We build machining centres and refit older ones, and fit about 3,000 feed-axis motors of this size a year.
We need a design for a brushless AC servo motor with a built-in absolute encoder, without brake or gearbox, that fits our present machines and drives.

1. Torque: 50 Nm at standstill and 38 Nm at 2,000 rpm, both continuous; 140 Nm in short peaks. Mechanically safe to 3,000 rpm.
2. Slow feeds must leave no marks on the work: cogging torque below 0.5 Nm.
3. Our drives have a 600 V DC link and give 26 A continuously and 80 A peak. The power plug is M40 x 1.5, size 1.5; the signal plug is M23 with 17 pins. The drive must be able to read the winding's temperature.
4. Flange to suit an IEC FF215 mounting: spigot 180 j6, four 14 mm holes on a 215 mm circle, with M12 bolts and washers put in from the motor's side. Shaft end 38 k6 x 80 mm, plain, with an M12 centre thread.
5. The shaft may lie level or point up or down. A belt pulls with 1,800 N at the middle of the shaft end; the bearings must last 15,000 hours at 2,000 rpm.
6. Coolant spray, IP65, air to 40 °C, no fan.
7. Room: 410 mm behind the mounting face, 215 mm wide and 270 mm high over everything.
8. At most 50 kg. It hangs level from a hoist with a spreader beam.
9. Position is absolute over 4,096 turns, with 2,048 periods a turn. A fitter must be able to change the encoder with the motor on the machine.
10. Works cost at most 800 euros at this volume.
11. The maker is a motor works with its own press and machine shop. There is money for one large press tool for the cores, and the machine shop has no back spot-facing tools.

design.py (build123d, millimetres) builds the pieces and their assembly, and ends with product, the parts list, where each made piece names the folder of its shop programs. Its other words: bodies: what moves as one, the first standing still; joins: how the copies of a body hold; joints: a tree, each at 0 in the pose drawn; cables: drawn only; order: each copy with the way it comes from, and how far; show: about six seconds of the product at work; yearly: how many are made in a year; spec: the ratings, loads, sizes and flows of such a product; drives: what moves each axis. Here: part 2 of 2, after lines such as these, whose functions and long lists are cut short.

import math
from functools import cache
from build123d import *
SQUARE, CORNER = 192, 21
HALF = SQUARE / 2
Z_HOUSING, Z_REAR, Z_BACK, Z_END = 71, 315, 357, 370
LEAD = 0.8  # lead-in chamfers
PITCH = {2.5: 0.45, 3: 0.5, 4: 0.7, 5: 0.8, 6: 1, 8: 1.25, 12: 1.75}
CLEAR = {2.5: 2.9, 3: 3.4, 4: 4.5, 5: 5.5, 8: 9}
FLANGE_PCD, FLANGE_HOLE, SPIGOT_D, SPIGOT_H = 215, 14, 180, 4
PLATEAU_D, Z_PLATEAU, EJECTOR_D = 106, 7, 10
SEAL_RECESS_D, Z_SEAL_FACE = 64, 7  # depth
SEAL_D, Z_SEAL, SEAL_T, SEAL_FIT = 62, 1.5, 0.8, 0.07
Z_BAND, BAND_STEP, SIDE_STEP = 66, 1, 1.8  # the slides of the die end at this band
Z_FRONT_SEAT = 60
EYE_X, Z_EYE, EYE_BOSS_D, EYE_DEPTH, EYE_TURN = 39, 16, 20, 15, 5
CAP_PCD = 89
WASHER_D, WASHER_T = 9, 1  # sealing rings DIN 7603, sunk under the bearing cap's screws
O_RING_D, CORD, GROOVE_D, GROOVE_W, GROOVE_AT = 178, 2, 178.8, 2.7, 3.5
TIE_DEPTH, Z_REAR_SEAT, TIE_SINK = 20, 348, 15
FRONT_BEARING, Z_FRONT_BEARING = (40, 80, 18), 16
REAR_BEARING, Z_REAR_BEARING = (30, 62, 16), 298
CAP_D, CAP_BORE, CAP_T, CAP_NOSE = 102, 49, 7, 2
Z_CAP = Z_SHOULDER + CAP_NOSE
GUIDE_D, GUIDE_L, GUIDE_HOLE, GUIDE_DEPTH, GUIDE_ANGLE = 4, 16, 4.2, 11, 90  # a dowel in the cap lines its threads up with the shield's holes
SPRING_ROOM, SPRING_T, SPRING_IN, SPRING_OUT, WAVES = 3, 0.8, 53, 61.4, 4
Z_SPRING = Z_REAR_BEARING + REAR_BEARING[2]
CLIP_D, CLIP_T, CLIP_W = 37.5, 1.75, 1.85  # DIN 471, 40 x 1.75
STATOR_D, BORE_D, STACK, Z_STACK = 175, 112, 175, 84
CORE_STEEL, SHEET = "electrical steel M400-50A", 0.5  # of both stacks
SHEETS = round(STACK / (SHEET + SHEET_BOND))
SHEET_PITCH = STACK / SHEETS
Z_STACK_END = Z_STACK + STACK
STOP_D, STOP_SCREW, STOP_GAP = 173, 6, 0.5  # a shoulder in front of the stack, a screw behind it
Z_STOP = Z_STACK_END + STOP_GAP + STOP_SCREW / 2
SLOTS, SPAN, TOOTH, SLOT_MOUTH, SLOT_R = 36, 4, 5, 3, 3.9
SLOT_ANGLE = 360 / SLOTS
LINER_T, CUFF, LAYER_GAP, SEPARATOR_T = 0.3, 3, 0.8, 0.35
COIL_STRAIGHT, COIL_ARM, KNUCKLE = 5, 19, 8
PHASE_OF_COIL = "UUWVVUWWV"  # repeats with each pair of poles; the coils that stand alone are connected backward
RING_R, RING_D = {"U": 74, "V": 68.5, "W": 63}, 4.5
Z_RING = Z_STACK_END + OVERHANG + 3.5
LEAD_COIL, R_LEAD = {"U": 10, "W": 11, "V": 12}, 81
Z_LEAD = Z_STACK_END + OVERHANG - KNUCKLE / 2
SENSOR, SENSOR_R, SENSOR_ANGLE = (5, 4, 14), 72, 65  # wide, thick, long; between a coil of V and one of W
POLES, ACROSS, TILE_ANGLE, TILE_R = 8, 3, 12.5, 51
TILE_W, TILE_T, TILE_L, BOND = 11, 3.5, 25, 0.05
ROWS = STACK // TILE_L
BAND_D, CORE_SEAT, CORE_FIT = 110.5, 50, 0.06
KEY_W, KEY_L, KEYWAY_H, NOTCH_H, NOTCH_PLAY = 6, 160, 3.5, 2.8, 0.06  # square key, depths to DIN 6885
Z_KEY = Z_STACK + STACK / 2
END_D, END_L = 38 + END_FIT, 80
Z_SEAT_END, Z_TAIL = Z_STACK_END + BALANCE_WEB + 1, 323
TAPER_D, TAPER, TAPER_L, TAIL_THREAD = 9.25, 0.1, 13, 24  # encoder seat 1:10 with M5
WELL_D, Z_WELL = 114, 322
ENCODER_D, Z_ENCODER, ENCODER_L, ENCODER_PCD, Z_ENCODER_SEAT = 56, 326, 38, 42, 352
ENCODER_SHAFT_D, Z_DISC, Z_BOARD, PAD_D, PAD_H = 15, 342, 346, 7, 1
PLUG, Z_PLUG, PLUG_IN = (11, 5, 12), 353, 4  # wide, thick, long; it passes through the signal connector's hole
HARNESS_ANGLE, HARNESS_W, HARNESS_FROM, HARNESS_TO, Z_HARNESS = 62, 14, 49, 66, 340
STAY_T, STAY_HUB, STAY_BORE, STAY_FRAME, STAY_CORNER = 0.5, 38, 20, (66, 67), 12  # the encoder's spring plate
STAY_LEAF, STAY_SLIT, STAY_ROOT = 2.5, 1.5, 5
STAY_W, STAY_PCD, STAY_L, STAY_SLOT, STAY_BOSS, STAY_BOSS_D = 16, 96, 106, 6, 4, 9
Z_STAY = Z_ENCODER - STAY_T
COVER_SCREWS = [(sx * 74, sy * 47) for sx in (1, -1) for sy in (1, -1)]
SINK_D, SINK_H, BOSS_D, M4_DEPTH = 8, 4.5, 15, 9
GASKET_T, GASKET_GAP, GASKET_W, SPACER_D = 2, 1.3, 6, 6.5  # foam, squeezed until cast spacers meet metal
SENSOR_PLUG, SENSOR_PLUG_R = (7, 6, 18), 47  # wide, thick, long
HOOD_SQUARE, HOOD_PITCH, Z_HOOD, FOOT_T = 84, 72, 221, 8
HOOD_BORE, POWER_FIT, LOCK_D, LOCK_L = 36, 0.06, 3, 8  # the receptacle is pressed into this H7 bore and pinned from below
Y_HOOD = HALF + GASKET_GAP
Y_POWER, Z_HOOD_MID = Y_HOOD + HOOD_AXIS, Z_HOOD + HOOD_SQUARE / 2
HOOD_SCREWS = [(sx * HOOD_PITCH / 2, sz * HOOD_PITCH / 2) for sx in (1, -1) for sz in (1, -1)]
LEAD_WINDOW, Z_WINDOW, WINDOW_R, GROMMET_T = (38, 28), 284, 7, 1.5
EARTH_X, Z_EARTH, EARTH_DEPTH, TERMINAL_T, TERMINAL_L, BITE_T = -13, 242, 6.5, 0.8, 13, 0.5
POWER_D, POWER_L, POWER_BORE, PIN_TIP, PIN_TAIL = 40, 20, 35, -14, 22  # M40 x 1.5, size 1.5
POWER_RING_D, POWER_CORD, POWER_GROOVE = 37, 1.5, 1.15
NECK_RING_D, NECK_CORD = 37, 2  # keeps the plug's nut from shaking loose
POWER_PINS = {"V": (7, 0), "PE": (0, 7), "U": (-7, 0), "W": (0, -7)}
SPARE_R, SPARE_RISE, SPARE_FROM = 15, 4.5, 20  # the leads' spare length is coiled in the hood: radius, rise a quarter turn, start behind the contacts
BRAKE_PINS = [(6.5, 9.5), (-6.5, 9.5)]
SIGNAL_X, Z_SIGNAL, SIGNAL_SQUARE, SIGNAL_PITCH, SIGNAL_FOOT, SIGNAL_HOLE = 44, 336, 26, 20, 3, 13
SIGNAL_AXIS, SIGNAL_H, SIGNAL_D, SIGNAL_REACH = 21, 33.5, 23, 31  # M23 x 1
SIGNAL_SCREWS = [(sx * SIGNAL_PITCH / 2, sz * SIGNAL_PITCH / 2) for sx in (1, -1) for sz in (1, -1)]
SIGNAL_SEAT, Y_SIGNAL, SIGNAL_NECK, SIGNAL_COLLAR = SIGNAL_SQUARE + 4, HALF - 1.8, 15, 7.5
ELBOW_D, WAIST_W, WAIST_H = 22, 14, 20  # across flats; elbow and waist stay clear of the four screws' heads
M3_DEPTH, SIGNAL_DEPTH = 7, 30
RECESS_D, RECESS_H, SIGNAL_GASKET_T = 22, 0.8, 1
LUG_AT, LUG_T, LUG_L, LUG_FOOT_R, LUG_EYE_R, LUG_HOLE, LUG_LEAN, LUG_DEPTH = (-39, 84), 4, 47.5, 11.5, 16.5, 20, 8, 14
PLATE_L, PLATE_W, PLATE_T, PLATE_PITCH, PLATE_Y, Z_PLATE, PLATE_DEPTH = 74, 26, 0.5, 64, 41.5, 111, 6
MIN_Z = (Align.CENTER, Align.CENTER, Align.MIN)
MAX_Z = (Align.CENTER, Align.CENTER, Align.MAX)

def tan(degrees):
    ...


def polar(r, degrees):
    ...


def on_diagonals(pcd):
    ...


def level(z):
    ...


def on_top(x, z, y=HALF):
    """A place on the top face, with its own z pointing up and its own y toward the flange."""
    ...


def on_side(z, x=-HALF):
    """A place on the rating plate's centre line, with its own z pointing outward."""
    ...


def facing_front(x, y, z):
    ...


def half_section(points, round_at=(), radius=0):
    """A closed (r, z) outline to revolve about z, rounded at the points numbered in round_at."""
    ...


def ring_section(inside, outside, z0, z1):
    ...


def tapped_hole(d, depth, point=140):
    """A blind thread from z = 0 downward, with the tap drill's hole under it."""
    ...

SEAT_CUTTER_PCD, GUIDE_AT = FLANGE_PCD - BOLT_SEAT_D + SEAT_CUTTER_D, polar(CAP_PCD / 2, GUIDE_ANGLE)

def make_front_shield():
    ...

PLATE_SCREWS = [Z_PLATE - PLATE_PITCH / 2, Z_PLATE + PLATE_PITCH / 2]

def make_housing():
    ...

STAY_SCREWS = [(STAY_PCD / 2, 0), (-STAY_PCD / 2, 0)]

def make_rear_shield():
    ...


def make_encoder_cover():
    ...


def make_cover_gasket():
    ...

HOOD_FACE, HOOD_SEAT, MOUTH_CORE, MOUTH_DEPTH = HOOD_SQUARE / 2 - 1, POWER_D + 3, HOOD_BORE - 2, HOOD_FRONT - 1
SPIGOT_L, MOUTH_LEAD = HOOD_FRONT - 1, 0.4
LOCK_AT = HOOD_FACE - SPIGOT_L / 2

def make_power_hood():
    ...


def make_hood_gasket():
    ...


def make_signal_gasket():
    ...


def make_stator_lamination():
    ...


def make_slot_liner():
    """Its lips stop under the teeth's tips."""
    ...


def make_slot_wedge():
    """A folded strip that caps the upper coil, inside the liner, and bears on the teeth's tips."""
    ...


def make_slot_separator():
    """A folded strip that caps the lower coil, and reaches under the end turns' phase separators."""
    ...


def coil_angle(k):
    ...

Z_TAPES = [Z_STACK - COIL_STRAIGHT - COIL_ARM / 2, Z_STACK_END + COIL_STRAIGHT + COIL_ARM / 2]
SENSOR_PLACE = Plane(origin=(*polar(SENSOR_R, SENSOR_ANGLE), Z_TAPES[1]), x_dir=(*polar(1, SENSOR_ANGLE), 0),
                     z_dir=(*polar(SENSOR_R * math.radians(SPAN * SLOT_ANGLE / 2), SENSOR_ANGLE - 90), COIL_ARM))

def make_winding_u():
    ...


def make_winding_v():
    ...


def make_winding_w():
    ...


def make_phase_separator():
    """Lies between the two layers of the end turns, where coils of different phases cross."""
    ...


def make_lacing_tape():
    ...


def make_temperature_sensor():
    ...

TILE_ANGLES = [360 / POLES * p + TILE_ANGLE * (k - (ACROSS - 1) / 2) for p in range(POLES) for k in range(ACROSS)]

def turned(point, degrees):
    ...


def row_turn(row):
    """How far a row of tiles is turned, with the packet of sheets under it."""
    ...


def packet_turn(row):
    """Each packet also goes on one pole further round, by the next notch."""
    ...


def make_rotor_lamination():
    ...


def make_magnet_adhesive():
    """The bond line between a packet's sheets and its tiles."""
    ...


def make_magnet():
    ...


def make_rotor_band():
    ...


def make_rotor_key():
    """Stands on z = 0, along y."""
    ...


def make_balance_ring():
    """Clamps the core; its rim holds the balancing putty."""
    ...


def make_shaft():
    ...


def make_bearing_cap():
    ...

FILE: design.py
# ======================================================================== Sheet pieces

def make_spring_plate():
    """Holds the encoder against turning, and lets it follow the shaft: two leaves from hub to frame give in y, two from frame to feet in x."""
    hub, (wide, high), step = STAY_HUB / 2, STAY_FRAME, STAY_SLIT + STAY_LEAF
    corner = (Align.MIN, Align.MIN)
    with BuildSketch() as inner_leaf:
        with Locations((-hub, hub)):
            Rectangle(STAY_ROOT, step, align=corner)
        with Locations((-hub, hub + STAY_SLIT)):
            Rectangle(STAY_HUB + STAY_SLIT, STAY_LEAF, align=corner)
    with BuildSketch() as outer_leaf:
        with Locations((wide / 2, -high / 2)):
            Rectangle(step, STAY_ROOT, align=corner)
        with Locations((wide / 2 + STAY_SLIT, -high / 2)):
            Rectangle(STAY_LEAF, (high + STAY_W) / 2, align=corner)
        with Locations((wide / 2 + step, STAY_W / 2 - STAY_ROOT)):
            Rectangle(STAY_SLIT, STAY_ROOT, align=corner)
        with Locations((wide / 2 + step + STAY_SLIT, -STAY_W / 2)):
            Rectangle((STAY_L - wide) / 2 - step - STAY_SLIT, STAY_W, align=corner)
    with BuildPart() as plate:
        with BuildSketch() as flat:
            Rectangle(wide, high)
            Rectangle(STAY_HUB + 2 * STAY_SLIT, STAY_HUB + 2 * (step + STAY_SLIT), mode=Mode.SUBTRACT)
            Rectangle(STAY_HUB, STAY_HUB)
            for leaf, across in ((inner_leaf, Plane.XZ), (outer_leaf, Plane.YZ)):
                add(leaf.sketch)
                mirror(leaf.sketch, across)
            fillet(flat.vertices().filter_by_position(Axis.Y, -high, high / 2 - 1), 0.4 * STAY_SLIT)
            fillet(flat.vertices().group_by(Axis.Y)[-1], STAY_CORNER)
            Circle(STAY_BORE / 2, mode=Mode.SUBTRACT)
            with Locations(*on_diagonals(ENCODER_PCD)):
                Circle(CLEAR[3] / 2, mode=Mode.SUBTRACT)
            # the slots let the encoder be aligned to the magnets
            with Locations(*STAY_SCREWS):
                SlotCenterToCenter(STAY_SLOT, CLEAR[3], rotation=90, mode=Mode.SUBTRACT)
        extrude(amount=STAY_T)
    return plate.part


def make_lifting_lug():
    lean = math.degrees(math.asin((LUG_EYE_R - LUG_FOOT_R) / LUG_L))
    (x0, y0), (x1, y1) = polar(LUG_FOOT_R, -lean), polar(LUG_EYE_R, -lean)
    with BuildPart() as lug:
        with BuildSketch():
            with BuildLine():
                Line((x0, y0), (x1, LUG_L + y1))
                ThreePointArc((x1, LUG_L + y1), (0, LUG_L + LUG_EYE_R), (-x1, LUG_L + y1))
                Line((-x1, LUG_L + y1), (-x0, y0))
                ThreePointArc((-x0, y0), (0, -LUG_FOOT_R), (x0, y0))
            make_face()
            Circle(CLEAR[8] / 2, mode=Mode.SUBTRACT)
            with Locations((0, LUG_L)):
                Circle(LUG_HOLE / 2, mode=Mode.SUBTRACT)
        extrude(amount=LUG_T)
    return lug.part


def make_rating_plate():
    with BuildPart() as plate:
        with BuildSketch():
            RectangleRounded(PLATE_L, PLATE_W, 0.8)
            with GridLocations(PLATE_PITCH, 0, 2, 1):
                Circle(CLEAR[2.5] / 2, mode=Mode.SUBTRACT)
        extrude(amount=PLATE_T)
    return plate.part


# ======================================================================== Bought parts

def bearing_ring(size, outer):
    """The inner ring is drawn with the nine balls, the outer one with the two seals, which stand back from its faces."""
    bore, outside, width = size
    land, rim, track, ball = bore + 0.3 * (outside - bore), outside - 0.28 * (outside - bore), (bore + outside) / 4, 0.15 * (outside - bore)
    with BuildPart() as ring:
        revolve(ring_section(rim, outside, 0, width) if outer else ring_section(bore, land, 0, width), Axis.Z)
        chamfer(ring.edges().filter_by(GeomType.CIRCLE).group_by(SortBy.RADIUS)[-1 if outer else 0], 0.8)
        if outer:
            for z in (0.6, width - 1.6):
                revolve(ring_section(land + 0.06, rim, z, z + 1), Axis.Z)
            with Locations((0, 0, width / 2)):
                Torus(track, ball + 0.03, mode=Mode.SUBTRACT)
        else:
            with Locations(*[Location((*polar(track, a), width / 2), (0, 0, a + 90)) for a in range(10, 360, 40)]):
                Sphere(ball)
    return ring.part


def make_retaining_ring():
    with BuildPart() as ring:
        with BuildSketch():
            with Locations((0, -0.9)):
                Circle(CLIP_D / 2 + 3.5)
            with Locations((4.3, CLIP_D / 2 + 2.5), (-4.3, CLIP_D / 2 + 2.5)):
                Circle(3)
                Circle(1.25, mode=Mode.SUBTRACT)
            Circle(CLIP_D / 2, mode=Mode.SUBTRACT)
            Rectangle(3, CLIP_D, align=(Align.CENTER, Align.MIN), mode=Mode.SUBTRACT)
        extrude(amount=CLIP_T)
    return ring.part


def make_wave_spring():
    """Drawn as fitted, a little higher than its room."""
    height = SPRING_ROOM + 0.2 - SPRING_T
    with BuildPart() as spring:
        rims = [Edge.make_spline([(*polar(d / 2, a), height / 2 * (1 - math.cos(math.radians(WAVES * a)))) for a in range(0, 360, 15)], periodic=True, parameters=list(range(25)))
                for d in (SPRING_IN, SPRING_OUT)]
        add(Solid.extrude(Face.make_surface_from_curves(*rims), (0, 0, SPRING_T)))
    return spring.part


def make_seal_cup():
    r, out, end = (FRONT_BEARING[0] - SEAL_FIT) / 2, SEAL_D / 2, Z_SEAL_FACE - 0.7
    with BuildPart() as cup:
        section = [(r, Z_SEAL), (out - 4, Z_SEAL), (out, Z_SEAL + 2.5), (out, end), (out - SEAL_T, end), (out - SEAL_T, Z_SEAL + 3), (out - 4.3, Z_SEAL + SEAL_T),
                   (r + SEAL_T, Z_SEAL + SEAL_T), (r + SEAL_T, end), (r, end)]
        revolve(half_section(section, (0, 1, 2), 1), Axis.Z)
    return cup.part


def make_seal_lip():
    r, back = (FRONT_BEARING[0] - SEAL_FIT) / 2 + SEAL_T, Z_SEAL + SEAL_T
    with BuildPart() as lip:
        revolve(half_section([(r, back), (r + 3.5, back), (r + 3.5, back + 1.7), (r + 2.8, back + 1.9), (r + 6.2, Z_SEAL_FACE - 0.6), (r + 5.6, Z_SEAL_FACE + 0.15),
                              (r + 1.8, back + 3), (r, back + 3)]), Axis.Z)
    return lip.part


def o_ring(bore, cord):
    with BuildPart() as ring:
        Torus((bore + cord) / 2, cord / 2)
    return ring.part


def washer(bore, outside, thickness):
    with BuildPart() as ring:
        revolve(ring_section(bore, outside, 0, thickness), Axis.Z)
    return ring.part


def make_lead_grommet():
    """Lines the housing's window, from z = 0 on the top face downward."""
    (wide, long), t = LEAD_WINDOW, GROMMET_T
    deep = HALF - math.sqrt((STATOR_D / 2) ** 2 - (wide / 2 + t) ** 2)
    with BuildPart() as grommet:
        for z, height, out in ((0, t, t), (-deep, deep, 0), (-deep - t, t, t / 2)):
            with BuildSketch(level(z)):
                RectangleRounded(wide + 2 * out, long + 2 * out, WINDOW_R + out)
                RectangleRounded(wide - 2 * t, long - 2 * t, WINDOW_R - t, mode=Mode.SUBTRACT)
            extrude(amount=height)
    return grommet.part


def plug_place(r):
    """A place on the way of the encoder's plug, with its own z pointing outward and its own y along the shaft."""
    return Plane(origin=(*polar(r, HARNESS_ANGLE), Z_PLUG), x_dir=(*polar(1, HARNESS_ANGLE + 90), 0), z_dir=(*polar(1, HARNESS_ANGLE), 0))


def plug_section(tight=0.0):
    """One corner is cut off as the key."""
    with BuildSketch() as section:
        Rectangle(PLUG[0] + tight, PLUG[1] + tight)
        chamfer(section.vertices().sort_by_distance(PLUG[:2])[0], 2)
    return section.sketch


def make_encoder_body():
    r, way, front, end = ENCODER_D / 2, ENCODER_SHAFT_D / 2 + 0.03, Z_ENCODER + PAD_H, Z_ENCODER + ENCODER_L
    with BuildPart() as body:
        revolve(half_section([(way, front), (r, front), (r, end - 1), (r - 1, end), (5.5, end), (5.5, end - 1.5), (r - 1.5, end - 1.5), (r - 1.5, Z_DISC - 2), (way, Z_DISC - 2)]), Axis.Z)
        with Locations(plug_place(r - PLUG_IN - 2)):
            Box(PLUG[0] + 3, PLUG[1] + 3, PLUG_IN + 3, align=MIN_Z)
        with BuildSketch(plug_place(r - PLUG_IN)):
            add(plug_section())
        extrude(amount=PLUG[2], mode=Mode.SUBTRACT)
        with Locations(*[facing_front(x, y, Z_ENCODER) for x, y in on_diagonals(ENCODER_PCD)]):
            Cylinder(PAD_D / 2, PAD_H, align=MAX_Z)
            add(tapped_hole(3, M3_DEPTH), mode=Mode.SUBTRACT)
    return body.part


def make_encoder_shaft():
    """Hollow shaft with the code disc; its screw draws the taper into the motor's shaft."""
    r, hole, tip, mouth = ENCODER_SHAFT_D / 2, 2.65, Z_TAIL - TAPER_L + 2, TAPER_D / 2
    with BuildPart() as shaft:
        revolve(half_section([(hole, tip), (mouth - TAPER * (Z_TAIL - tip) / 2, tip), (mouth + TAPER, Z_TAIL + 2), (r, Z_TAIL + 2), (r, Z_DISC), (22, Z_DISC), (22, Z_DISC + 1),
                              (r, Z_DISC + 1), (r, Z_ENCODER_SEAT + 6), (4.75, Z_ENCODER_SEAT + 6), (4.75, Z_ENCODER_SEAT), (hole, Z_ENCODER_SEAT)]), Axis.Z)
    return shaft.part


def make_encoder_board():
    """Scanning unit, two signal chips and the three geared turn counters."""
    with BuildPart() as board:
        revolve(ring_section(ENCODER_SHAFT_D + 3, ENCODER_D - 3, Z_BOARD, Z_BOARD + 1.6), Axis.Z)
        with Locations((0, -18, Z_BOARD)):
            Box(9, 7, 2.4, align=MAX_Z)
        with Locations((*polar(16, 110), Z_BOARD + 1.6), (*polar(16, 10), Z_BOARD + 1.6)):
            Box(7, 7, 1.4, align=MIN_Z)
        with Locations(*[(*polar(17, a), Z_BOARD + 1.6) for a in (190, 245, 300)]):
            Cylinder(7, 6, align=MIN_Z)
    return board.part


def make_encoder_plug():
    with BuildPart() as plug:
        extrude(plug_section(0.04), amount=PLUG[2])
    return plug.part


def make_sensor_plug():
    """Lies along y, 1 mm above z = 0, with a rib as its key."""
    wide, thick, long = SENSOR_PLUG
    with BuildPart() as plug:
        with Locations((0, long / 6, 1)):
            Box(wide - 2, 2 * long / 3, thick - 2.5, align=MIN_Z)
            Box(1, 2 * long / 3, thick - 1.8, align=MIN_Z)
    return plug.part


def make_sensor_socket():
    wide, thick, long = SENSOR_PLUG
    with BuildPart() as socket:
        with Locations((0, -long / 6)):
            Box(wide, 2 * long / 3, thick, align=MIN_Z)
        add(make_sensor_plug(), mode=Mode.SUBTRACT)
    return socket.part


# The receptacle's z = 0 is its seat on the hood; its mouth is toward -z.
def make_power_shell():
    r, bore, spigot = POWER_D / 2, POWER_BORE / 2, (HOOD_BORE + POWER_FIT) / 2
    crests = [point for k in range(8) for point in ((r - 0.8, 2.5 - POWER_L + 1.5 * k), (r, 3.25 - POWER_L + 1.5 * k))]
    with BuildPart() as shell:
        revolve(half_section([(bore + 0.8, -POWER_L), (r - 1.3, -POWER_L), (r - 0.8, 0.5 - POWER_L), *crests, (r - 1.5, -4), (r - 1.5, -2), (r + 0.8, -2), (r + 0.8, 0), (spigot, 0),
                              (spigot, SPIGOT_L - LEAD), (spigot - LEAD / 2, SPIGOT_L), (bore - 2, SPIGOT_L), (bore - 2, 1), (bore, 1), (bore, 0.8 - POWER_L)]), Axis.Z)
        revolve(ring_section(POWER_RING_D - 0.6, POWER_RING_D + 2 * POWER_CORD + 0.6, -POWER_GROOVE, 0), Axis.Z, mode=Mode.SUBTRACT)
        # the locking pin's hole lies under the insert's key
        with Locations(on_top(0, SPIGOT_L / 2, 0)):
            Cylinder((LOCK_D + 0.05) / 2, r, align=MAX_Z, mode=Mode.SUBTRACT)
    return shell.part


def make_power_insert():
    bore = POWER_BORE / 2
    with BuildPart() as insert:
        revolve(half_section([(0, 0), (bore - 1.5, 0), (bore - 1.5, 3.5 - POWER_L), (bore, 3.5 - POWER_L), (bore, 1), (bore - 2, 1), (bore - 2, PIN_TAIL - 6), (0, PIN_TAIL - 6)]), Axis.Z)
        with Locations((0, 2 - bore, 0)):
            Box(3, 2, POWER_L - 4.5, align=MAX_Z)
        with Locations(*POWER_PINS.values()):
            Cylinder(1.8, PIN_TAIL, align=MIN_Z, mode=Mode.SUBTRACT)
        with Locations(*BRAKE_PINS):
            Cylinder(1, PIN_TAIL, align=MIN_Z, mode=Mode.SUBTRACT)
    return insert.part


def contact(d, tail):
    with BuildPart() as pin:
        revolve(half_section([(0, PIN_TIP), (d / 2, PIN_TIP), (d / 2, PIN_TAIL - 6), (d / 2 + 0.7, PIN_TAIL - 6), (d / 2 + 0.7, tail), (0, tail)], (1,), 0.4 * d), Axis.Z)
    return pin.part


def make_power_contact():
    return contact(3.6, PIN_TAIL)


def make_brake_contact():
    return contact(2, PIN_TAIL - 3)


# The signal connector stands on z = 0, its mouth toward -x.
SIGNAL_MOUTH = Plane(origin=(0, 0, SIGNAL_AXIS), x_dir=(0, 0, 1), z_dir=(-1, 0, 0))


def make_signal_flange():
    with BuildPart() as flange:
        with BuildSketch():
            RectangleRounded(SIGNAL_SQUARE, SIGNAL_SQUARE, 3)
            with Locations(*SIGNAL_SCREWS):
                Circle(CLEAR[3] / 2, mode=Mode.SUBTRACT)
        extrude(amount=SIGNAL_FOOT)
        Cylinder(10.5, SIGNAL_COLLAR, align=MIN_Z)
        Cylinder(8.5, SIGNAL_COLLAR + 4, align=MIN_Z)
        Cylinder(SIGNAL_HOLE / 2, SIGNAL_COLLAR + 4, align=MIN_Z, mode=Mode.SUBTRACT)
    return flange.part


def make_signal_elbow():
    with BuildPart() as elbow:
        with BuildSketch(level(SIGNAL_COLLAR)):
            RegularPolygon(ELBOW_D / 2, 8, major_radius=False, rotation=22.5)
        extrude(amount=SIGNAL_H - SIGNAL_COLLAR)
        chamfer(elbow.edges().group_by(Axis.Z)[-1], 1)
        with BuildSketch(SIGNAL_MOUTH):
            SlotOverall(WAIST_H, WAIST_W)
        extrude(amount=SIGNAL_NECK)
        with Locations(SIGNAL_MOUTH.offset(SIGNAL_NECK)):
            Cylinder(ELBOW_D / 2, 2, align=MAX_Z)
        Cylinder(8.5, SIGNAL_H - 3, align=MIN_Z, mode=Mode.SUBTRACT)
        with BuildSketch(SIGNAL_MOUTH):
            SlotOverall(WAIST_H - 3, WAIST_W - 3)
        extrude(amount=SIGNAL_NECK, mode=Mode.SUBTRACT)
    return elbow.part


def make_signal_shell():
    with BuildPart() as shell:
        revolve(half_section([(8, SIGNAL_NECK), (SIGNAL_D / 2, SIGNAL_NECK), (SIGNAL_D / 2, SIGNAL_REACH - 0.6), (SIGNAL_D / 2 - 0.6, SIGNAL_REACH), (9.8, SIGNAL_REACH),
                              (9.8, SIGNAL_NECK + 8), (8, SIGNAL_NECK + 8)]), Axis.Z)
    return shell.part


def make_signal_insert():
    with BuildPart() as insert:
        with Locations((0, 0, SIGNAL_NECK + 1)):
            Cylinder(8, 7, align=MIN_Z)
        extrude(signal_pins(), amount=SIGNAL_NECK + 8, mode=Mode.SUBTRACT)
    return insert.part


def signal_pins():
    with BuildSketch() as pins:
        with PolarLocations(6.6, 11):
            Circle(0.5)
        with PolarLocations(3.2, 5):
            Circle(0.5)
        Circle(0.5)
    return pins.sketch


def make_signal_contacts():
    with BuildPart() as contacts:
        with Locations((0, 0, SIGNAL_NECK)):
            Cylinder(7.5, 1, align=MIN_Z)
        with BuildSketch(level(SIGNAL_NECK + 1)):
            add(signal_pins())
        extrude(amount=14)
    return contacts.part


def make_earth_terminal():
    with BuildPart() as terminal:
        with BuildSketch():
            Circle(4)
            Rectangle(4, TERMINAL_L - 1, align=(Align.CENTER, Align.MAX))
            Circle(2.15, mode=Mode.SUBTRACT)
        extrude(amount=TERMINAL_T)
        with Locations(Plane(origin=(0, -TERMINAL_L, 2.8), z_dir=(0, 1, 0))):
            Cylinder(2.7, 7, align=MIN_Z)
    return terminal.part


def make_eye_bolt():
    """DIN 580 M8, standing on its collar."""
    with BuildPart() as bolt:
        revolve(half_section([(0, -13), (3.4, -13), (4, -12.4), (4, 0), (10, 0), (10, 4), (7, 6.5), (0, 7)], (5,), 2), Axis.Z)
        with Locations(Location((0, 0, 18), (90, 0, 0))):
            Torus(14, 4, rotation=(0, 0, 90))
    return bolt.part


def shank(d, length):
    tip = min(0.6, 0.12 * d)
    return [(0, -length), (d / 2 - tip, -length), (d / 2, tip - length), (d / 2, 0)]


@cache
def cap_screw(d, length, low_head=None):
    """ISO 4762, or DIN 7984 with a low head."""
    (head, key), high = {3: (5.5, 2.5), 4: (7, 3), 5: (8.5, 4), 6: (10, 5), 8: (13, 6)}[d], low_head or d
    with BuildPart() as screw:
        revolve(half_section([*shank(d, length), (head / 2, 0), (head / 2, 0.9 * high), (0.45 * head, high), (0, high)]), Axis.Z)
        with BuildSketch(level(high)):
            RegularPolygon(key / 2, 6, major_radius=False)
        extrude(amount=-0.55 * high, mode=Mode.SUBTRACT)
    return screw.part


def dowel(d, length):
    """ISO 2338."""
    with BuildPart() as pin:
        Cylinder(d / 2, length, align=MIN_Z)
        chamfer(pin.edges().filter_by(GeomType.CIRCLE), d / 10)
    return pin.part


def make_stay_screw():
    """ISO 7380 M3 x 6."""
    with BuildPart() as screw:
        revolve(half_section([*shank(3, 6), (2.85, 0), (2.85, 0.3), (2.4, 1), (1.3, 1.65), (0, 1.65)]), Axis.Z)
        with BuildSketch(level(1.65)):
            RegularPolygon(1, 6, major_radius=False)
        extrude(amount=-1, mode=Mode.SUBTRACT)
    return screw.part


def make_lug_bolt():
    """ISO 4017 M8 x 16."""
    with BuildPart() as bolt:
        with BuildSketch():
            RegularPolygon(13 / 2, 6, major_radius=False)
        extrude(amount=5.3)
        revolve(half_section([(0, 0), (7.6, 0), (7.6, 4.6), (6.3, 5.3), (0, 5.3)]), Axis.Z, mode=Mode.INTERSECT)
        revolve(half_section([*shank(8, 16), (0, 0)]), Axis.Z)
    return bolt.part


def make_plate_screw():
    """ISO 1580 M2.5 x 5."""
    with BuildPart() as screw:
        revolve(half_section([*shank(2.5, 5), (2.5, 0), (2.5, 1.5), (0, 1.5)], (5,), 0.9), Axis.Z)
        with Locations((0, 0, 1.5)):
            Box(6, 0.7, 0.8, align=MAX_Z, mode=Mode.SUBTRACT)
    return screw.part


# ======================================================================== Assembly

MOTOR = Plane(origin=(0, 0, HALF), x_dir=(-1, 0, 0), z_dir=(0, 1, 0)).location


def at(z, x=0, y=0, turn=0):
    return MOTOR * Location((x, y, z), (0, 0, turn))


def spot(x, y, z):
    """A point of the motor's frame, on the floor's."""
    return [round(v, 2) for v in (-x, z, y + HALF)]


def way(x, y, z):
    return [round(v, 4) for v in (-x, z, y)]


HOOD = MOTOR * on_top(0, Z_HOOD_MID, Y_HOOD).location
Z_POWER = Z_HOOD_MID - HOOD_FACE
POWER = at(Z_POWER, 0, Y_POWER)
SIGNAL = MOTOR * on_top(SIGNAL_X, Z_SIGNAL, Y_SIGNAL).location
EARTH = MOTOR * on_top(EARTH_X, Z_EARTH).location
SENSOR_PLUGS = at(Z_WELL, *polar(SENSOR_PLUG_R, HARNESS_ANGLE), HARNESS_ANGLE)
SQUEEZE = (GASKET_T - GASKET_GAP) / 2
Z_SEPARATORS = [Z_STACK - (CUFF + COIL_STRAIGHT + COIL_ARM) / 2, Z_STACK_END + (CUFF + COIL_STRAIGHT + COIL_ARM) / 2]
PACKET = SHEETS // ROWS

if __name__ == "__main__":
    stator_lamination, rotor_lamination, liner, wedge, magnet = make_stator_lamination(), make_rotor_lamination(), make_slot_liner(), make_slot_wedge(), make_magnet()
    balance_ring, shield_ring, tape, stay_screw, plate_screw = make_balance_ring(), o_ring(O_RING_D, CORD), make_lacing_tape(), make_stay_screw(), make_plate_screw()
    separator, slot_separator, power_contact, brake_contact = make_phase_separator(), make_slot_separator(), make_power_contact(), make_brake_contact()
    adhesive = make_magnet_adhesive()
    assembly = Compound(children=[
        MOTOR * make_housing(),  # Housing-1
        MOTOR * make_front_shield(),  # Front shield-1
        MOTOR * make_rear_shield(),  # Rear shield-1
        at(Z_BACK + GASKET_GAP) * make_encoder_cover(),  # Encoder cover-1
        at(Z_BACK - SQUEEZE) * make_cover_gasket(),  # Cover gasket-1
        *[at(z) * shield_ring for z in (Z_HOUSING + GROOVE_AT, Z_REAR - GROOVE_AT)],  # Shield O-ring
        *[MOTOR * facing_front(x, y, Z_FRONT_SEAT) * cap_screw(8, 25) for x, y in on_diagonals(FLANGE_PCD)],  # Front screw
        *[at(Z_REAR_SEAT, x, y) * cap_screw(8, 50) for x, y in on_diagonals(FLANGE_PCD)],  # Rear screw
        *[at(Z_END - SINK_H, x, y) * cap_screw(4, 16) for x, y in COVER_SCREWS],  # Cover screw
        *[at(Z_STACK + k * SHEET_PITCH) * stator_lamination for k in range(SHEETS)],  # Stator lamination

        MOTOR * on_top(0, Z_STOP).location * cap_screw(STOP_SCREW, 12),  # Stator stop screw-1
        *[at(Z_STACK - CUFF, turn=k * SLOT_ANGLE) * liner for k in range(SLOTS)],  # Slot liner
        *[at(Z_STACK - CUFF, turn=k * SLOT_ANGLE) * wedge for k in range(SLOTS)],  # Slot wedge
        *[at(Z_STACK - COIL_STRAIGHT, turn=k * SLOT_ANGLE) * slot_separator for k in range(SLOTS)],  # Slot separator
        MOTOR * make_winding_u(),  # Stator winding U-1
        MOTOR * make_winding_v(),  # Stator winding V-1
        MOTOR * make_winding_w(),  # Stator winding W-1
        *[at(z) * separator for z in Z_SEPARATORS],  # Phase separator
        *[at(z) * tape for z in Z_TAPES],  # Lacing tape
        MOTOR * SENSOR_PLACE.location * make_temperature_sensor(),  # Temperature sensor-1
        MOTOR * make_shaft(),  # Shaft-1
        MOTOR * on_top(0, Z_KEY, CORE_SEAT / 2 - KEYWAY_H).location * make_rotor_key(),  # Rotor key-1
        *[at(Z_STACK + k * SHEET_PITCH, turn=packet_turn(k // PACKET)) * rotor_lamination for k in range(SHEETS)],  # Rotor lamination
        *[at(Z_STACK + row * TILE_L, turn=row_turn(row)) * adhesive for row in range(ROWS)],  # Magnet adhesive
        *[at(Z_STACK + row * TILE_L, turn=row_turn(row) + a) * Pos(TILE_R, 0) * magnet for row in range(ROWS) for a in TILE_ANGLES],  # Rotor magnet
        at(Z_STACK) * make_rotor_band(),  # Rotor band-1
        MOTOR * facing_front(0, 0, Z_STACK) * balance_ring,  # Balance ring-1
        at(Z_STACK_END) * balance_ring,  # Balance ring-2
        at(Z_FRONT_BEARING) * bearing_ring(FRONT_BEARING, False),  # Front bearing inner ring-1
        at(Z_FRONT_BEARING) * bearing_ring(FRONT_BEARING, True),  # Front bearing outer ring-1
        at(Z_REAR_BEARING) * bearing_ring(REAR_BEARING, False),  # Rear bearing inner ring-1
        at(Z_REAR_BEARING) * bearing_ring(REAR_BEARING, True),  # Rear bearing outer ring-1
        at(Z_FRONT_BEARING - CLIP_T) * make_retaining_ring(),  # Retaining ring-1
        MOTOR * make_bearing_cap(),  # Bearing cap-1
        at(Z_CAP + CAP_T - GUIDE_L, *GUIDE_AT) * dowel(GUIDE_D, GUIDE_L),  # Cap dowel-1
        *[MOTOR * facing_front(x, y, Z_PLATEAU) * cap_screw(5, 35, 3.5) for x, y in on_diagonals(CAP_PCD)],  # Cap screw
        *[at(Z_PLATEAU, x, y) * washer(5.2, WASHER_D, WASHER_T) for x, y in on_diagonals(CAP_PCD)],  # Sealing ring
        at(Z_SPRING - 0.1) * make_wave_spring(),  # Wave spring-1
        MOTOR * make_seal_cup(),  # Shaft seal cup-1
        MOTOR * make_seal_lip(),  # Shaft seal lip-1
        MOTOR * make_encoder_body(),  # Encoder body-1
        MOTOR * make_encoder_shaft(),  # Encoder shaft-1
        MOTOR * make_encoder_board(),  # Encoder board-1
        MOTOR * plug_place(ENCODER_D / 2 - PLUG_IN).location * make_encoder_plug(),  # Encoder plug-1
        SENSOR_PLUGS * make_sensor_socket(),  # Sensor socket-1
        SENSOR_PLUGS * make_sensor_plug(),  # Sensor plug-1
        at(Z_ENCODER_SEAT) * cap_screw(5, 50),  # Encoder screw-1
        at(Z_STAY) * make_spring_plate(),  # Spring plate-1
        *[MOTOR * facing_front(x, y, Z_STAY) * stay_screw for x, y in on_diagonals(ENCODER_PCD)],  # Spring plate screw
        *[at(Z_ENCODER, x, y) * stay_screw for x, y in STAY_SCREWS],  # Spring plate screw
        HOOD * make_power_hood(),  # Power hood-1
        HOOD * Pos(0, 0, -GASKET_GAP - SQUEEZE) * make_hood_gasket(),  # Hood gasket-1
        *[HOOD * Pos(x, y, FOOT_T - SINK_H) * cap_screw(4, 12) for x, y in HOOD_SCREWS],  # Hood screw
        POWER * make_power_shell(),  # Power receptacle-1
        POWER * Pos(0, 0, -POWER_GROOVE / 2) * o_ring(POWER_RING_D, POWER_CORD),  # Receptacle O-ring-1
        POWER * Pos(0, 0, -2 - NECK_CORD / 2) * o_ring(NECK_RING_D, NECK_CORD),  # Receptacle neck ring-1
        HOOD * Pos(0, LOCK_AT) * dowel(LOCK_D, LOCK_L),  # Receptacle pin-1
        POWER * make_power_insert(),  # Power insert-1
        *[POWER * Pos(x, y) * power_contact for x, y in POWER_PINS.values()],  # Power contact
        *[POWER * Pos(x, y) * brake_contact for x, y in BRAKE_PINS],  # Spare contact
        MOTOR * on_top(0, Z_WINDOW).location * make_lead_grommet(),  # Lead grommet-1
        EARTH * washer(4.3, 8, BITE_T),  # Earth washer-1
        EARTH * Pos(0, 0, BITE_T) * make_earth_terminal(),  # Earth terminal-1
        EARTH * Pos(0, 0, BITE_T + TERMINAL_T) * cap_screw(4, 6),  # Earth screw-1
        SIGNAL * make_signal_flange(),  # Signal flange-1
        SIGNAL * make_signal_elbow(),  # Signal connector-1
        SIGNAL * SIGNAL_MOUTH.location * make_signal_shell(),  # Signal shell-1
        SIGNAL * SIGNAL_MOUTH.location * make_signal_insert(),  # Signal insert-1
        SIGNAL * SIGNAL_MOUTH.location * make_signal_contacts(),  # Signal contacts-1
        SIGNAL * Pos(0, 0, -(RECESS_H + SIGNAL_GASKET_T) / 2) * make_signal_gasket(),  # Signal gasket-1
        *[SIGNAL * Pos(x, y, SIGNAL_FOOT) * cap_screw(3, 8) for x, y in SIGNAL_SCREWS],  # Signal screw
        MOTOR * on_top(EYE_X, Z_EYE, HALF - BAND_STEP).location * Rot(0, 0, EYE_TURN) * make_eye_bolt(),  # Eye bolt-1
        at(Z_BACK, *LUG_AT, LUG_LEAN) * make_lifting_lug(),  # Lifting lug-1
        at(Z_BACK + LUG_T, *LUG_AT) * make_lug_bolt(),  # Lug bolt-1
        MOTOR * on_side(Z_PLATE).location * make_rating_plate(),  # Rating plate-1
        *[MOTOR * on_side(z, -HALF - PLATE_T).location * plate_screw for z in PLATE_SCREWS],  # Plate screw
    ])


# ======================================================================== Product

PAINT = "#7a7a8c paint"
FRONT, REAR, UP = way(0, 0, -1), way(0, 0, 1), way(0, 1, 0)


def copies(name, count, first=1):
    return [f"{name}-{k}" for k in range(first, count + 1)]


def put(names, side=None, travel=0, **more):
    return {"put": [names] if isinstance(names, str) else names, **({"from": side, "travel": travel} if side else {}), **more}


def thread(d, start, end, male=False, pitch=None):
    return {"male": male, "d": d, "pitch": pitch or PITCH[d], "from": list(start), "to": list(end)}


def made(folder, material, finish, **more):
    return {"folder": folder, "material": material, "finish": finish, **more}


def bought(name, material, finish, **more):
    return {"bought": name, "material": material, "finish": finish, **more}


def lead(d, finish, *corners):
    """A cable along corners of the motor's frame, each rounded to three diameters."""
    points = [Vector(p) for p in corners]
    ways = [(b - a).normalized() for a, b in zip(points, points[1:])]
    through = [(points[0], ways[0])]
    for corner, into, out in zip(points[1:], ways, ways[1:]):
        half = into.get_angle(out) / 2
        if half > 1:
            reach, rise = 3 * d * tan(half), 3 * d * tan(half) * tan(half / 2)
            through += [(corner - into * reach, into), (corner + (out - into).normalized() * rise, (into + out).normalized()), (corner + out * reach, out)]
    return {"d": d, "finish": finish, "through": [["frame", spot(*p), way(*towards)] for p, towards in [*through, (points[-1], ways[-1])]]}


def coiled(contact_name):
    """Corners of a lead from its contact round the hood's axis; the four leads lie side by side, and leave downward one after the other."""
    x, y = POWER_PINS[contact_name]
    quarters, tail = {"PE": 4, "V": 5, "W": 6, "U": 7}[contact_name], Z_POWER + PIN_TAIL
    turns = [(*polar(SPARE_R * math.sqrt(2), 135 - 90 * (quarters - k)), tail + SPARE_FROM + k * SPARE_RISE) for k in range(quarters + 1)]
    return [(cx, Y_POWER + cy, z) for cx, cy, z in ((x, y, tail), (x, y, tail + 6), *turns)]


def phase_lead(phase, finish):
    *_, (x, _, z) = corners = coiled(phase)
    above, crimp = [(*polar(r, coil_angle(LEAD_COIL[phase])), Z_LEAD) for r in (R_LEAD + 7, R_LEAD)]
    return lead(4, finish, *corners, ((2 * x + above[0]) / 3, Y_POWER - SPARE_R, z), above, crimp)


def earth_lead():
    """Goes down between the coil and the hood's wall."""
    *corners, (x, y, z) = coiled("PE")
    return lead(4, "#7fb522 silicone", *corners, (x - 2.5, y, z), (x - 5, Y_TERMINAL + 1, z), (EARTH_X, Y_TERMINAL, Z_EARTH + TERMINAL_L + 4), (EARTH_X, Y_TERMINAL, Z_EARTH + TERMINAL_L))


def star_link(a, b, angle):
    start, end, z = polar(RING_R[a], angle), polar(RING_R[b], angle + 24), Z_RING + RING_D / 2
    return lead(4, "white silicone", (*start, z), (*start, z + 14), (*end, z + 14), (*end, z))


def by_slot(r, aside, z):
    """A point beside the middle of the harness's slot."""
    return *turned((r, aside), HARNESS_ANGLE), z


def sensor_pair(side, *corners):
    """Two leads that go on through the harness's slot to one end of the sensor's plug."""
    z_slot, z_plug, end = Z_HARNESS + 2, Z_WELL + SENSOR_PLUG[1] / 2, side * SENSOR_PLUG[2] / 2
    route = [*corners, by_slot(HARNESS_TO, side * 4.5, z_slot), by_slot(HARNESS_FROM + 3, side * 4.5, z_slot), by_slot(SENSOR_PLUG_R, 2 * end, z_slot),
             by_slot(SENSOR_PLUG_R, 2 * end, z_plug), by_slot(SENSOR_PLUG_R, end, z_plug)]
    return [lead(1.2, finish, *[Vector(p) + Vector(by_slot(shift, shift, -shift)) for p in route]) for shift, finish in ((0.7, "yellow silicone"), (-0.7, "green silicone"))]


STATOR_SHEETS, ROTOR_SHEETS = copies("Stator lamination", SHEETS), copies("Rotor lamination", SHEETS)
LINERS, WEDGES, SEPARATORS = copies("Slot liner", SLOTS), copies("Slot wedge", SLOTS), copies("Slot separator", SLOTS)
MAGNETS, ADHESIVE = copies("Rotor magnet", ROWS * len(TILE_ANGLES)), copies("Magnet adhesive", ROWS)
WINDINGS = [f"Stator winding {phase}-1" for phase in "UVW"]
WIRE = "enamelled copper wire 1.25 mm, class H, wound as 12 coils of 22 turns, phase "
LOCATING_BEARING = "ball bearing 6208-2RS 40 x 80 x 18, clearance C3, FKM seals, polyurea grease to 160 C"
SLIDING_BEARING = "ball bearing 6206-2RS 30 x 62 x 16, clearance C3, FKM seals, polyurea grease to 160 C"
ENCODER = "optical absolute multiturn encoder 5 V, 2048 periods, 4096 turns, taper shaft 1:10"
RECEPTACLE = "press-in power receptacle M40 size 1.5, 6 contacts, 630 V 75 A"
SIGNAL_CONNECTOR = "angled signal connector M23 with a square flange, 17 contacts"
SENSOR_CONNECTOR = "keyed plug and socket, 2 poles, with a latch and an adhesive foot"
GAMMA_RING = "gamma ring shaft seal 40 x 62 x 5.5 FKM"
X_CONTACTS, Y_CONTACTS = SIGNAL_X - SIGNAL_NECK, Y_SIGNAL + SIGNAL_AXIS
Y_TERMINAL = HALF + BITE_T + 2.8
SENSOR_WAY = [*[SENSOR_PLACE.from_local_coords((x, 0, SENSOR[2] / 2 + z)) for x, z in ((0, 0), (0, 5), (R_LEAD - SENSOR_R - 1, 5))],
              *[(*polar(R_LEAD - 2, SENSOR_ANGLE + 1), z) for z in (Z_REAR, Z_HARNESS + 2)]]


def packet(row):
    """One row of the rotor is built aside: its sheets, the adhesive, then its tiles, north and south in turn from pole to pole."""
    first, *sheets = ROTOR_SHEETS[row * PACKET:(row + 1) * PACKET]
    tiles = MAGNETS[row * len(TILE_ANGLES):(row + 1) * len(TILE_ANGLES)]
    return {"group": f"packet {row + 1}", "steps": [put(first), *[put(sheet, REAR, 2) for sheet in sheets], put(ADHESIVE[row], in_place="poured"),
                                                    *[put(tiles[k::ACROSS], REAR, TILE_L + 5) for k in range(ACROSS)]]}


product = {
    "name": "Brushless AC servo motor, frame 100",
    "yearly": 3000,
    "pieces": {
        "Housing": made("housing", "aluminium 6063-T6", PAINT),
        "Front shield": made("front_shield", "aluminium A356", PAINT),
        "Rear shield": made("rear_shield", "aluminium A356", PAINT),
        "Encoder cover": made("encoder_cover", "aluminium A380", PAINT),
        "Power hood": made("power_hood", "aluminium A380", PAINT),
        "Shaft": made("shaft", "steel C45", "steel"),
        "Bearing cap": made("bearing_cap", "mild steel S235", "zinc steel"),
        "Balance ring": made("balance_ring", "aluminium 6061-T6", "aluminium"),
        "Stator lamination": made("stator_lamination", CORE_STEEL, "steel"),
        "Rotor lamination": made("rotor_lamination", CORE_STEEL, "steel"),
        "Slot liner": made("slot_liner", "PET", "#efe6c8 plastic"),
        "Slot wedge": made("slot_wedge", "PET", "#efe6c8 plastic"),
        "Slot separator": made("slot_separator", "PET", "#efe6c8 plastic"),
        "Spring plate": made("spring_plate", "stainless spring steel 301", "stainless steel", flexible=True),
        "Lifting lug": made("lifting_lug", "mild steel S235", "#34343a paint"),
        "Rating plate": made("rating_plate", "aluminium 5052-H32", "aluminium"),
        "Cover gasket": made("cover_gasket", "foam", "black rubber"),  # closed-cell silicone sponge
        "Hood gasket": made("hood_gasket", "foam", "black rubber"),  # closed-cell silicone sponge
        "Signal gasket": made("signal_gasket", "rubber FKM", "black rubber"),
        **{f"Stator winding {phase}": bought(WIRE + phase, "copper", "copper", grams=1550) for phase in "UVW"},
        "Phase separator": bought(f"aramid paper tape 20 x {SEPARATOR_T}", "fabric", "#efe6c8 plastic", grams=2),
        "Lacing tape": bought("glass fibre lacing tape 10 mm", "fabric", "#e4dcc0 plastic", grams=5),
        "Temperature sensor": bought("temperature sensor KTY 84-130 in a class F shrink sleeve", "PET", "#3050a0 plastic", grams=1),
        "Rotor magnet": bought("NdFeB magnet tile N38UH 25 x 11 x 3.5, nickel plated", "steel", "nickel", grams=7.2),
        "Magnet adhesive": bought("one-part epoxy resin for bonding magnets, 180 C", "resin", "#8a7a50 plastic"),
        "Rotor key": bought(f"parallel key DIN 6885 A {KEY_W} x {KEY_W} x {KEY_L}", "steel C45", "steel"),
        "Rotor band": bought("glass fibre tape in epoxy", "fabric", "#cfc9a0 plastic", grams=75),
        "Front bearing inner ring": bought(LOCATING_BEARING, "bearing steel 100Cr6", "steel", grams=190),
        "Front bearing outer ring": bought(LOCATING_BEARING, "bearing steel 100Cr6", "steel", grams=180),
        "Rear bearing inner ring": bought(SLIDING_BEARING, "bearing steel 100Cr6", "steel", grams=100),
        "Rear bearing outer ring": bought(SLIDING_BEARING, "bearing steel 100Cr6", "steel", grams=100),
        "Retaining ring": bought("circlip DIN 471 40 x 1.75", "spring steel", "blackened steel", flexible=True),
        "Wave spring": bought("wave spring washer for a 62 mm bearing, 4 waves, 4.5 mm free, 380 N at 3 mm", "spring steel", "blackened steel", flexible=True),
        "Shaft seal cup": bought(GAMMA_RING, "steel", "zinc steel"),
        "Shaft seal lip": bought(GAMMA_RING, "rubber FKM", "black rubber"),
        "Shield O-ring": {"bought": f"ORING {O_RING_D}x{CORD}", "material": "rubber FKM"},
        "Receptacle O-ring": {"bought": f"ORING {POWER_RING_D}x{POWER_CORD}", "material": "rubber FKM"},
        "Sealing ring": bought("copper sealing ring DIN 7603 A 5 x 9 x 1", "copper", "copper"),
        "Lead grommet": bought("silicone edge trim, cut to length", "silicone", "black rubber"),
        "Encoder body": bought(ENCODER, "aluminium", "aluminium", grams=170,
                               threads=[thread(3, (x, y, Z_ENCODER), (x, y, Z_ENCODER + M3_DEPTH)) for x, y in on_diagonals(ENCODER_PCD)]),
        "Encoder shaft": bought(ENCODER, "steel", "steel", grams=55),
        "Encoder board": bought(ENCODER, "FR4", "green plastic", grams=20),
        "Encoder plug": bought("keyed encoder plug, 12 poles, on the signal harness", "PA6", "black plastic", grams=2),
        "Sensor socket": bought(SENSOR_CONNECTOR, "PA6", "white plastic"),
        "Sensor plug": bought(SENSOR_CONNECTOR, "PA6", "white plastic"),
        "Power receptacle": bought(RECEPTACLE, "brass", "nickel"),
        "Receptacle neck ring": bought(RECEPTACLE, "rubber FKM", "black rubber"),
        "Power insert": bought(RECEPTACLE, "PA6-GF30 V0", "#1b8fc4 plastic"),
        "Power contact": bought(RECEPTACLE, "brass", "gold"),
        "Spare contact": bought(RECEPTACLE, "brass", "gold"),
        "Signal flange": bought(SIGNAL_CONNECTOR, "zinc", PAINT),
        "Signal connector": bought(SIGNAL_CONNECTOR, "zinc", PAINT),
        "Signal shell": bought(SIGNAL_CONNECTOR, "zinc", "nickel"),
        "Signal insert": bought(SIGNAL_CONNECTOR, "PA6-GF30 V0", "#1b8fc4 plastic"),
        "Signal contacts": bought(SIGNAL_CONNECTOR, "brass", "gold"),
        "Earth terminal": bought("crimp ring terminal 4 mm2 for M4", "copper", "tin"),
        "Earth washer": bought("serrated lock washer DIN 6798 A 4.3", "spring steel", "zinc steel"),
        "Eye bolt": bought("eye bolt DIN 580 M8", "steel", "#46464e paint", threads=[thread(8, (0, 0, 0), (0, 0, -13), male=True)]),
        "Cap dowel": {"bought": f"ISO2338 {GUIDE_D}x{GUIDE_L}"},
        "Receptacle pin": {"bought": f"ISO2338 {LOCK_D}x{LOCK_L}"},
        "Front screw": {"bought": "ISO4762 M8x25", "finish": "blackened steel"},
        "Rear screw": {"bought": "ISO4762 M8x50", "finish": "blackened steel"},
        "Cap screw": bought("low head socket screw DIN 7984 M5 x 35", "steel", "zinc steel", threads=[thread(5, (0, 0, 0), (0, 0, -35), male=True)]),
        "Stator stop screw": {"bought": f"ISO4762 M{STOP_SCREW}x12"},
        "Encoder screw": {"bought": "ISO4762 M5x50"},
        "Cover screw": {"bought": "ISO4762 M4x16", "finish": "blackened steel"},
        "Hood screw": {"bought": "ISO4762 M4x12", "finish": "blackened steel"},
        "Earth screw": {"bought": "ISO4762 M4x6"},
        "Signal screw": {"bought": "ISO4762 M3x8", "finish": "blackened steel"},
        "Spring plate screw": {"bought": "ISO7380 M3x6"},
        "Lug bolt": {"bought": "ISO4017 M8x16", "finish": "blackened steel"},
        "Plate screw": bought("slotted pan head screw ISO 1580 M2.5 x 5", "steel", "zinc steel", threads=[thread(2.5, (0, 0, 0), (0, 0, -5), male=True)]),
    },
    "bodies": {
        "frame": ["Housing-1"],
        "rotor": ["Shaft-1", "Rotor key-1", *ROTOR_SHEETS, *ADHESIVE, *MAGNETS, "Rotor band-1", "Balance ring-1", "Balance ring-2", "Front bearing inner ring-1",
                  "Rear bearing inner ring-1", "Retaining ring-1", "Shaft seal cup-1", "Shaft seal lip-1", "Encoder shaft-1", "Encoder screw-1"],
    },
    "joins": [
        # the stacks are glued sheet to sheet; the stator is shrunk into the housing, and the rotor's packets are pressed on cold, since heat would weaken their magnets
        *[[a, b, "glue"] for a, b in zip(STATOR_SHEETS, STATOR_SHEETS[1:])],
        *[[ROTOR_SHEETS[k - 1], ROTOR_SHEETS[k], "glue"] for k in range(SHEETS) if k % PACKET],
        *[[sheet, "Housing-1", "press"] for sheet in STATOR_SHEETS],
        *[[sheet, "Shaft-1", "press"] for sheet in ROTOR_SHEETS],
        *[[liner_copy, other, "glue"] for liner_copy, *caps in zip(LINERS, WEDGES, SEPARATORS) for other in (STATOR_SHEETS[0], *caps)],
        *[[WINDINGS["UVW".index(PHASE_OF_COIL[(k + SPAN // 2 + 2) % len(PHASE_OF_COIL)])], WEDGES[k], "glue"] for k in range(SLOTS)],
        *[[tape_copy, WINDINGS[0], "tie"] for tape_copy in copies("Lacing tape", 2)],
        *[["Temperature sensor-1", winding, "glue"] for winding in WINDINGS[1:]],
        *[[film, sheet, "glue"] for film, sheet in zip(ADHESIVE, ROTOR_SHEETS[PACKET // 2::PACKET])],
        *[[tile, ADHESIVE[k // len(TILE_ANGLES)], "glue"] for k, tile in enumerate(MAGNETS)],
        *[[tile, "Rotor band-1", "glue"] for tile in MAGNETS],
        *[[part, "Shaft-1", "press"] for part in ("Balance ring-1", "Balance ring-2", "Front bearing inner ring-1", "Rear bearing inner ring-1", "Shaft seal cup-1")],
        # warmth slackens the aluminium rings' fit, so they are bonded to the core as well
        ["Balance ring-1", ROTOR_SHEETS[0], "glue"], ["Balance ring-2", ROTOR_SHEETS[-1], "glue"],
        ["Cap dowel-1", "Bearing cap-1", "press"], ["Power receptacle-1", "Power hood-1", "press"], ["Receptacle pin-1", "Power hood-1", "press"],
        # thread locker
        ["Encoder screw-1", "Shaft-1", "glue"], ["Stator stop screw-1", "Housing-1", "glue"], *[[screw, "Bearing cap-1", "glue"] for screw in copies("Cap screw", 4)],
        ["Sensor socket-1", "Rear shield-1", "glue"],
        ["Encoder plug-1", "Encoder body-1", "press"],
    ],
    "joints": [{"name": "shaft", "type": "hinge", "on": "frame", "moves": "rotor", "at": spot(0, 0, 0), "axis": FRONT}],
    # 66 turns in series on 4.5 mWb give 2.2 Nm/A when warm; the speed is the rated 2000 rpm, and bearings and band bear 3000
    "drives": [{"joint": "shaft", "by": ["Stator winding U-1", "Rotor magnet-1"], "rated": 38, "peak": 140, "speed": 12000, "brake": False}],
    # Power: the inverter's three phases (600 V link, 286 V induced at 2000 rpm, 22.9 A at standstill, 70 A peak) come in at contacts U, V and W of the
    #   receptacle; 4 mm2 leads take them to the windings, whose other ends are linked in star. The inverter limits the current and holds the fuses.
    #   Each lead has 120 mm or more to spare, coiled in the hood, so that the hood can lie beside its seat while the contacts go in.
    # Earth: from its contact to a screw of its own, where a serrated washer cuts through the paint; the contact also earths the receptacle's shell,
    #   and the shell's bare press fit the hood.
    # Encoder: 5 V, 0.2 A from the inverter, sine, cosine, clock and data, by the harness from the signal connector to the encoder's plug.
    # Temperature sensor: buried in the rear end turns; 2 mA from the inverter, which warns at 120 C, trips at 145 C and times the peak current;
    #   its two leads part at a plug under the cover, so that the rear shield comes off.
    # There is no brake, fan or stop button: the inverter's safety input takes the torque off.
    "cables": [
        phase_lead("U", "black silicone"), phase_lead("V", "red silicone"), phase_lead("W", "blue silicone"), earth_lead(),
        star_link("U", "V", 240), star_link("V", "W", 275),
        lead(4, "grey silicone", (X_CONTACTS, Y_CONTACTS + 2, Z_SIGNAL + 2), (SIGNAL_X + 2.5, Y_CONTACTS + 2, Z_SIGNAL + 2), (SIGNAL_X + 2.5, 68, Z_SIGNAL + 2),
             by_slot(HARNESS_TO - 2, 0, Z_PLUG - 4), by_slot(HARNESS_FROM - 2, 0, Z_PLUG), by_slot(ENCODER_D / 2 - PLUG_IN + PLUG[2], 0, Z_PLUG)),
        *sensor_pair(-1, (X_CONTACTS, Y_CONTACTS - 3, Z_SIGNAL - 2), (SIGNAL_X - 3, Y_CONTACTS - 3, Z_SIGNAL - 2), (SIGNAL_X - 3, 68, Z_SIGNAL - 2)),
        *sensor_pair(1, *SENSOR_WAY),
    ],
    "order": [
        {"group": "stator", "steps": [
            put(STATOR_SHEETS[0]), *[put(sheet, REAR, 2) for sheet in STATOR_SHEETS[1:]],
            put(LINERS, REAR, STACK + 10),
            # the coils are wound on formers and drawn in through the slots' mouths, each layer with the strips that cap it; the strips are listed first
            put(SEPARATORS, FRONT, STACK + 15), put(WEDGES, FRONT, STACK + 10),
            *[put(winding, in_place="wound") for winding in WINDINGS],
            put(copies("Phase separator", 2), in_place="wound"),  # laid in between the layers as the coils go in
            put("Temperature sensor-1", way(*polar(1, SENSOR_ANGLE), 0), 15),
            put(copies("Lacing tape", 2), in_place="wound")]},
        *[packet(row) for row in range(ROWS)],
        {"group": "cap", "steps": [put("Bearing cap-1"), put("Cap dowel-1", FRONT, 12)]},
        {"group": "rotor", "steps": [
            put("Shaft-1"), put("Balance ring-1", REAR, 250), put("Rotor key-1", UP, 10),
            *[put(f"@packet {row + 1}", REAR, 245 - row * TILE_L) for row in range(ROWS)],
            put("Balance ring-2", REAR, 70), put("Rotor band-1", in_place="wound"),
            # the shaft stands drive end up, so that the cap rests on its shoulder until the shield has taken its dowel
            put("@cap", FRONT, 130),
            put(["Front bearing inner ring-1", "Front bearing outer ring-1"], FRONT, 120), put("Retaining ring-1", FRONT, 100),
            put(["Rear bearing inner ring-1", "Rear bearing outer ring-1"], REAR, 30),
            put("Front shield-1", FRONT, 165), put(copies("Sealing ring", 4), FRONT, 15), put(copies("Cap screw", 4), FRONT, 50), put("Shield O-ring-1", REAR, 260)]},
        {"group": "rear end", "steps": [put("Rear shield-1"), put("Wave spring-1", FRONT, 25), put("Shield O-ring-2", FRONT, 20)]},
        # the contacts come loose: they are crimped to their leads and clicked into the insert while the hood lies on its back beside its seat
        {"group": "hood", "steps": [put(["Power receptacle-1", "Receptacle neck ring-1", "Power insert-1", *copies("Power contact", 4), *copies("Spare contact", 2)]),
                                    put("Receptacle O-ring-1", REAR, 30), put("Power hood-1", REAR, 30), put("Receptacle pin-1", way(0, -1, 0), 12)]},
        {"group": "encoder", "steps": [put(["Encoder body-1", "Encoder shaft-1", "Encoder board-1"]), put("Spring plate-1", FRONT, 20),
                                       put(copies("Spring plate screw", 4), FRONT, 20)]},
        put("Housing-1"), put("@stator", REAR, 270), put("Stator stop screw-1", UP, 20), put("Lead grommet-1", UP, 20), put("@rotor", FRONT, 280),
        put(copies("Front screw", 4), FRONT, 95),
        put("@rear end", REAR, 35), put(copies("Rear screw", 4), REAR, 65),
        put("Earth washer-1", UP, 10), put("Earth terminal-1", UP, 10), put("Earth screw-1", UP, 15),
        put("Hood gasket-1", UP, 15), put("@hood", UP, 100), put(copies("Hood screw", 4), UP, 20),
        put("@encoder", REAR, 55), put("Encoder screw-1", REAR, 70), put(copies("Spring plate screw", 6, 5), REAR, 50),
        put("Signal gasket-1", UP, 10), put(["Signal flange-1", "Signal connector-1", "Signal shell-1", "Signal insert-1", "Signal contacts-1"], UP, 20),
        put(copies("Signal screw", 4), UP, 45),
        put("Encoder plug-1", path=[way(*polar(PLUG_IN + 3, HARNESS_ANGLE), 0), way(0, 0, 20)]),
        put(["Sensor socket-1", "Sensor plug-1"], REAR, 50),
        put("Cover gasket-1", REAR, 15), put("Encoder cover-1", REAR, 15), put(copies("Cover screw", 4), REAR, 25),
        put(["Shaft seal cup-1", "Shaft seal lip-1"], FRONT, 95),
        put("Eye bolt-1", UP, 20), put("Lifting lug-1", REAR, 20), put("Lug bolt-1", REAR, 30),
        put("Rating plate-1", way(-1, 0, 0), 10), put(copies("Plate screw", 2), way(-1, 0, 0), 10),
    ],
    "show": [{"move": {"shaft": 90}, "seconds": 0.7}, {"move": {"shaft": 180}, "seconds": 0.7}, {"move": {"shaft": 1260}, "seconds": 2.5, "steady": True},
             {"move": {"shaft": 0}, "seconds": 2.1}],
    "spec": {
        "grams": 39500, "size": [SQUARE, END_L + Z_END, None], "ip": 65,
        "mates": [["Front shield-1", "PCD 215"], ["Shaft-1", "M12"]],
        "loads": [{"joint": "shaft", "newton_metres": 50}, {"on": "Shaft-1", "newtons": 1800, "way": [0, 0, -1], "at": spot(0, 0, -END_L / 2)}],
    },
}
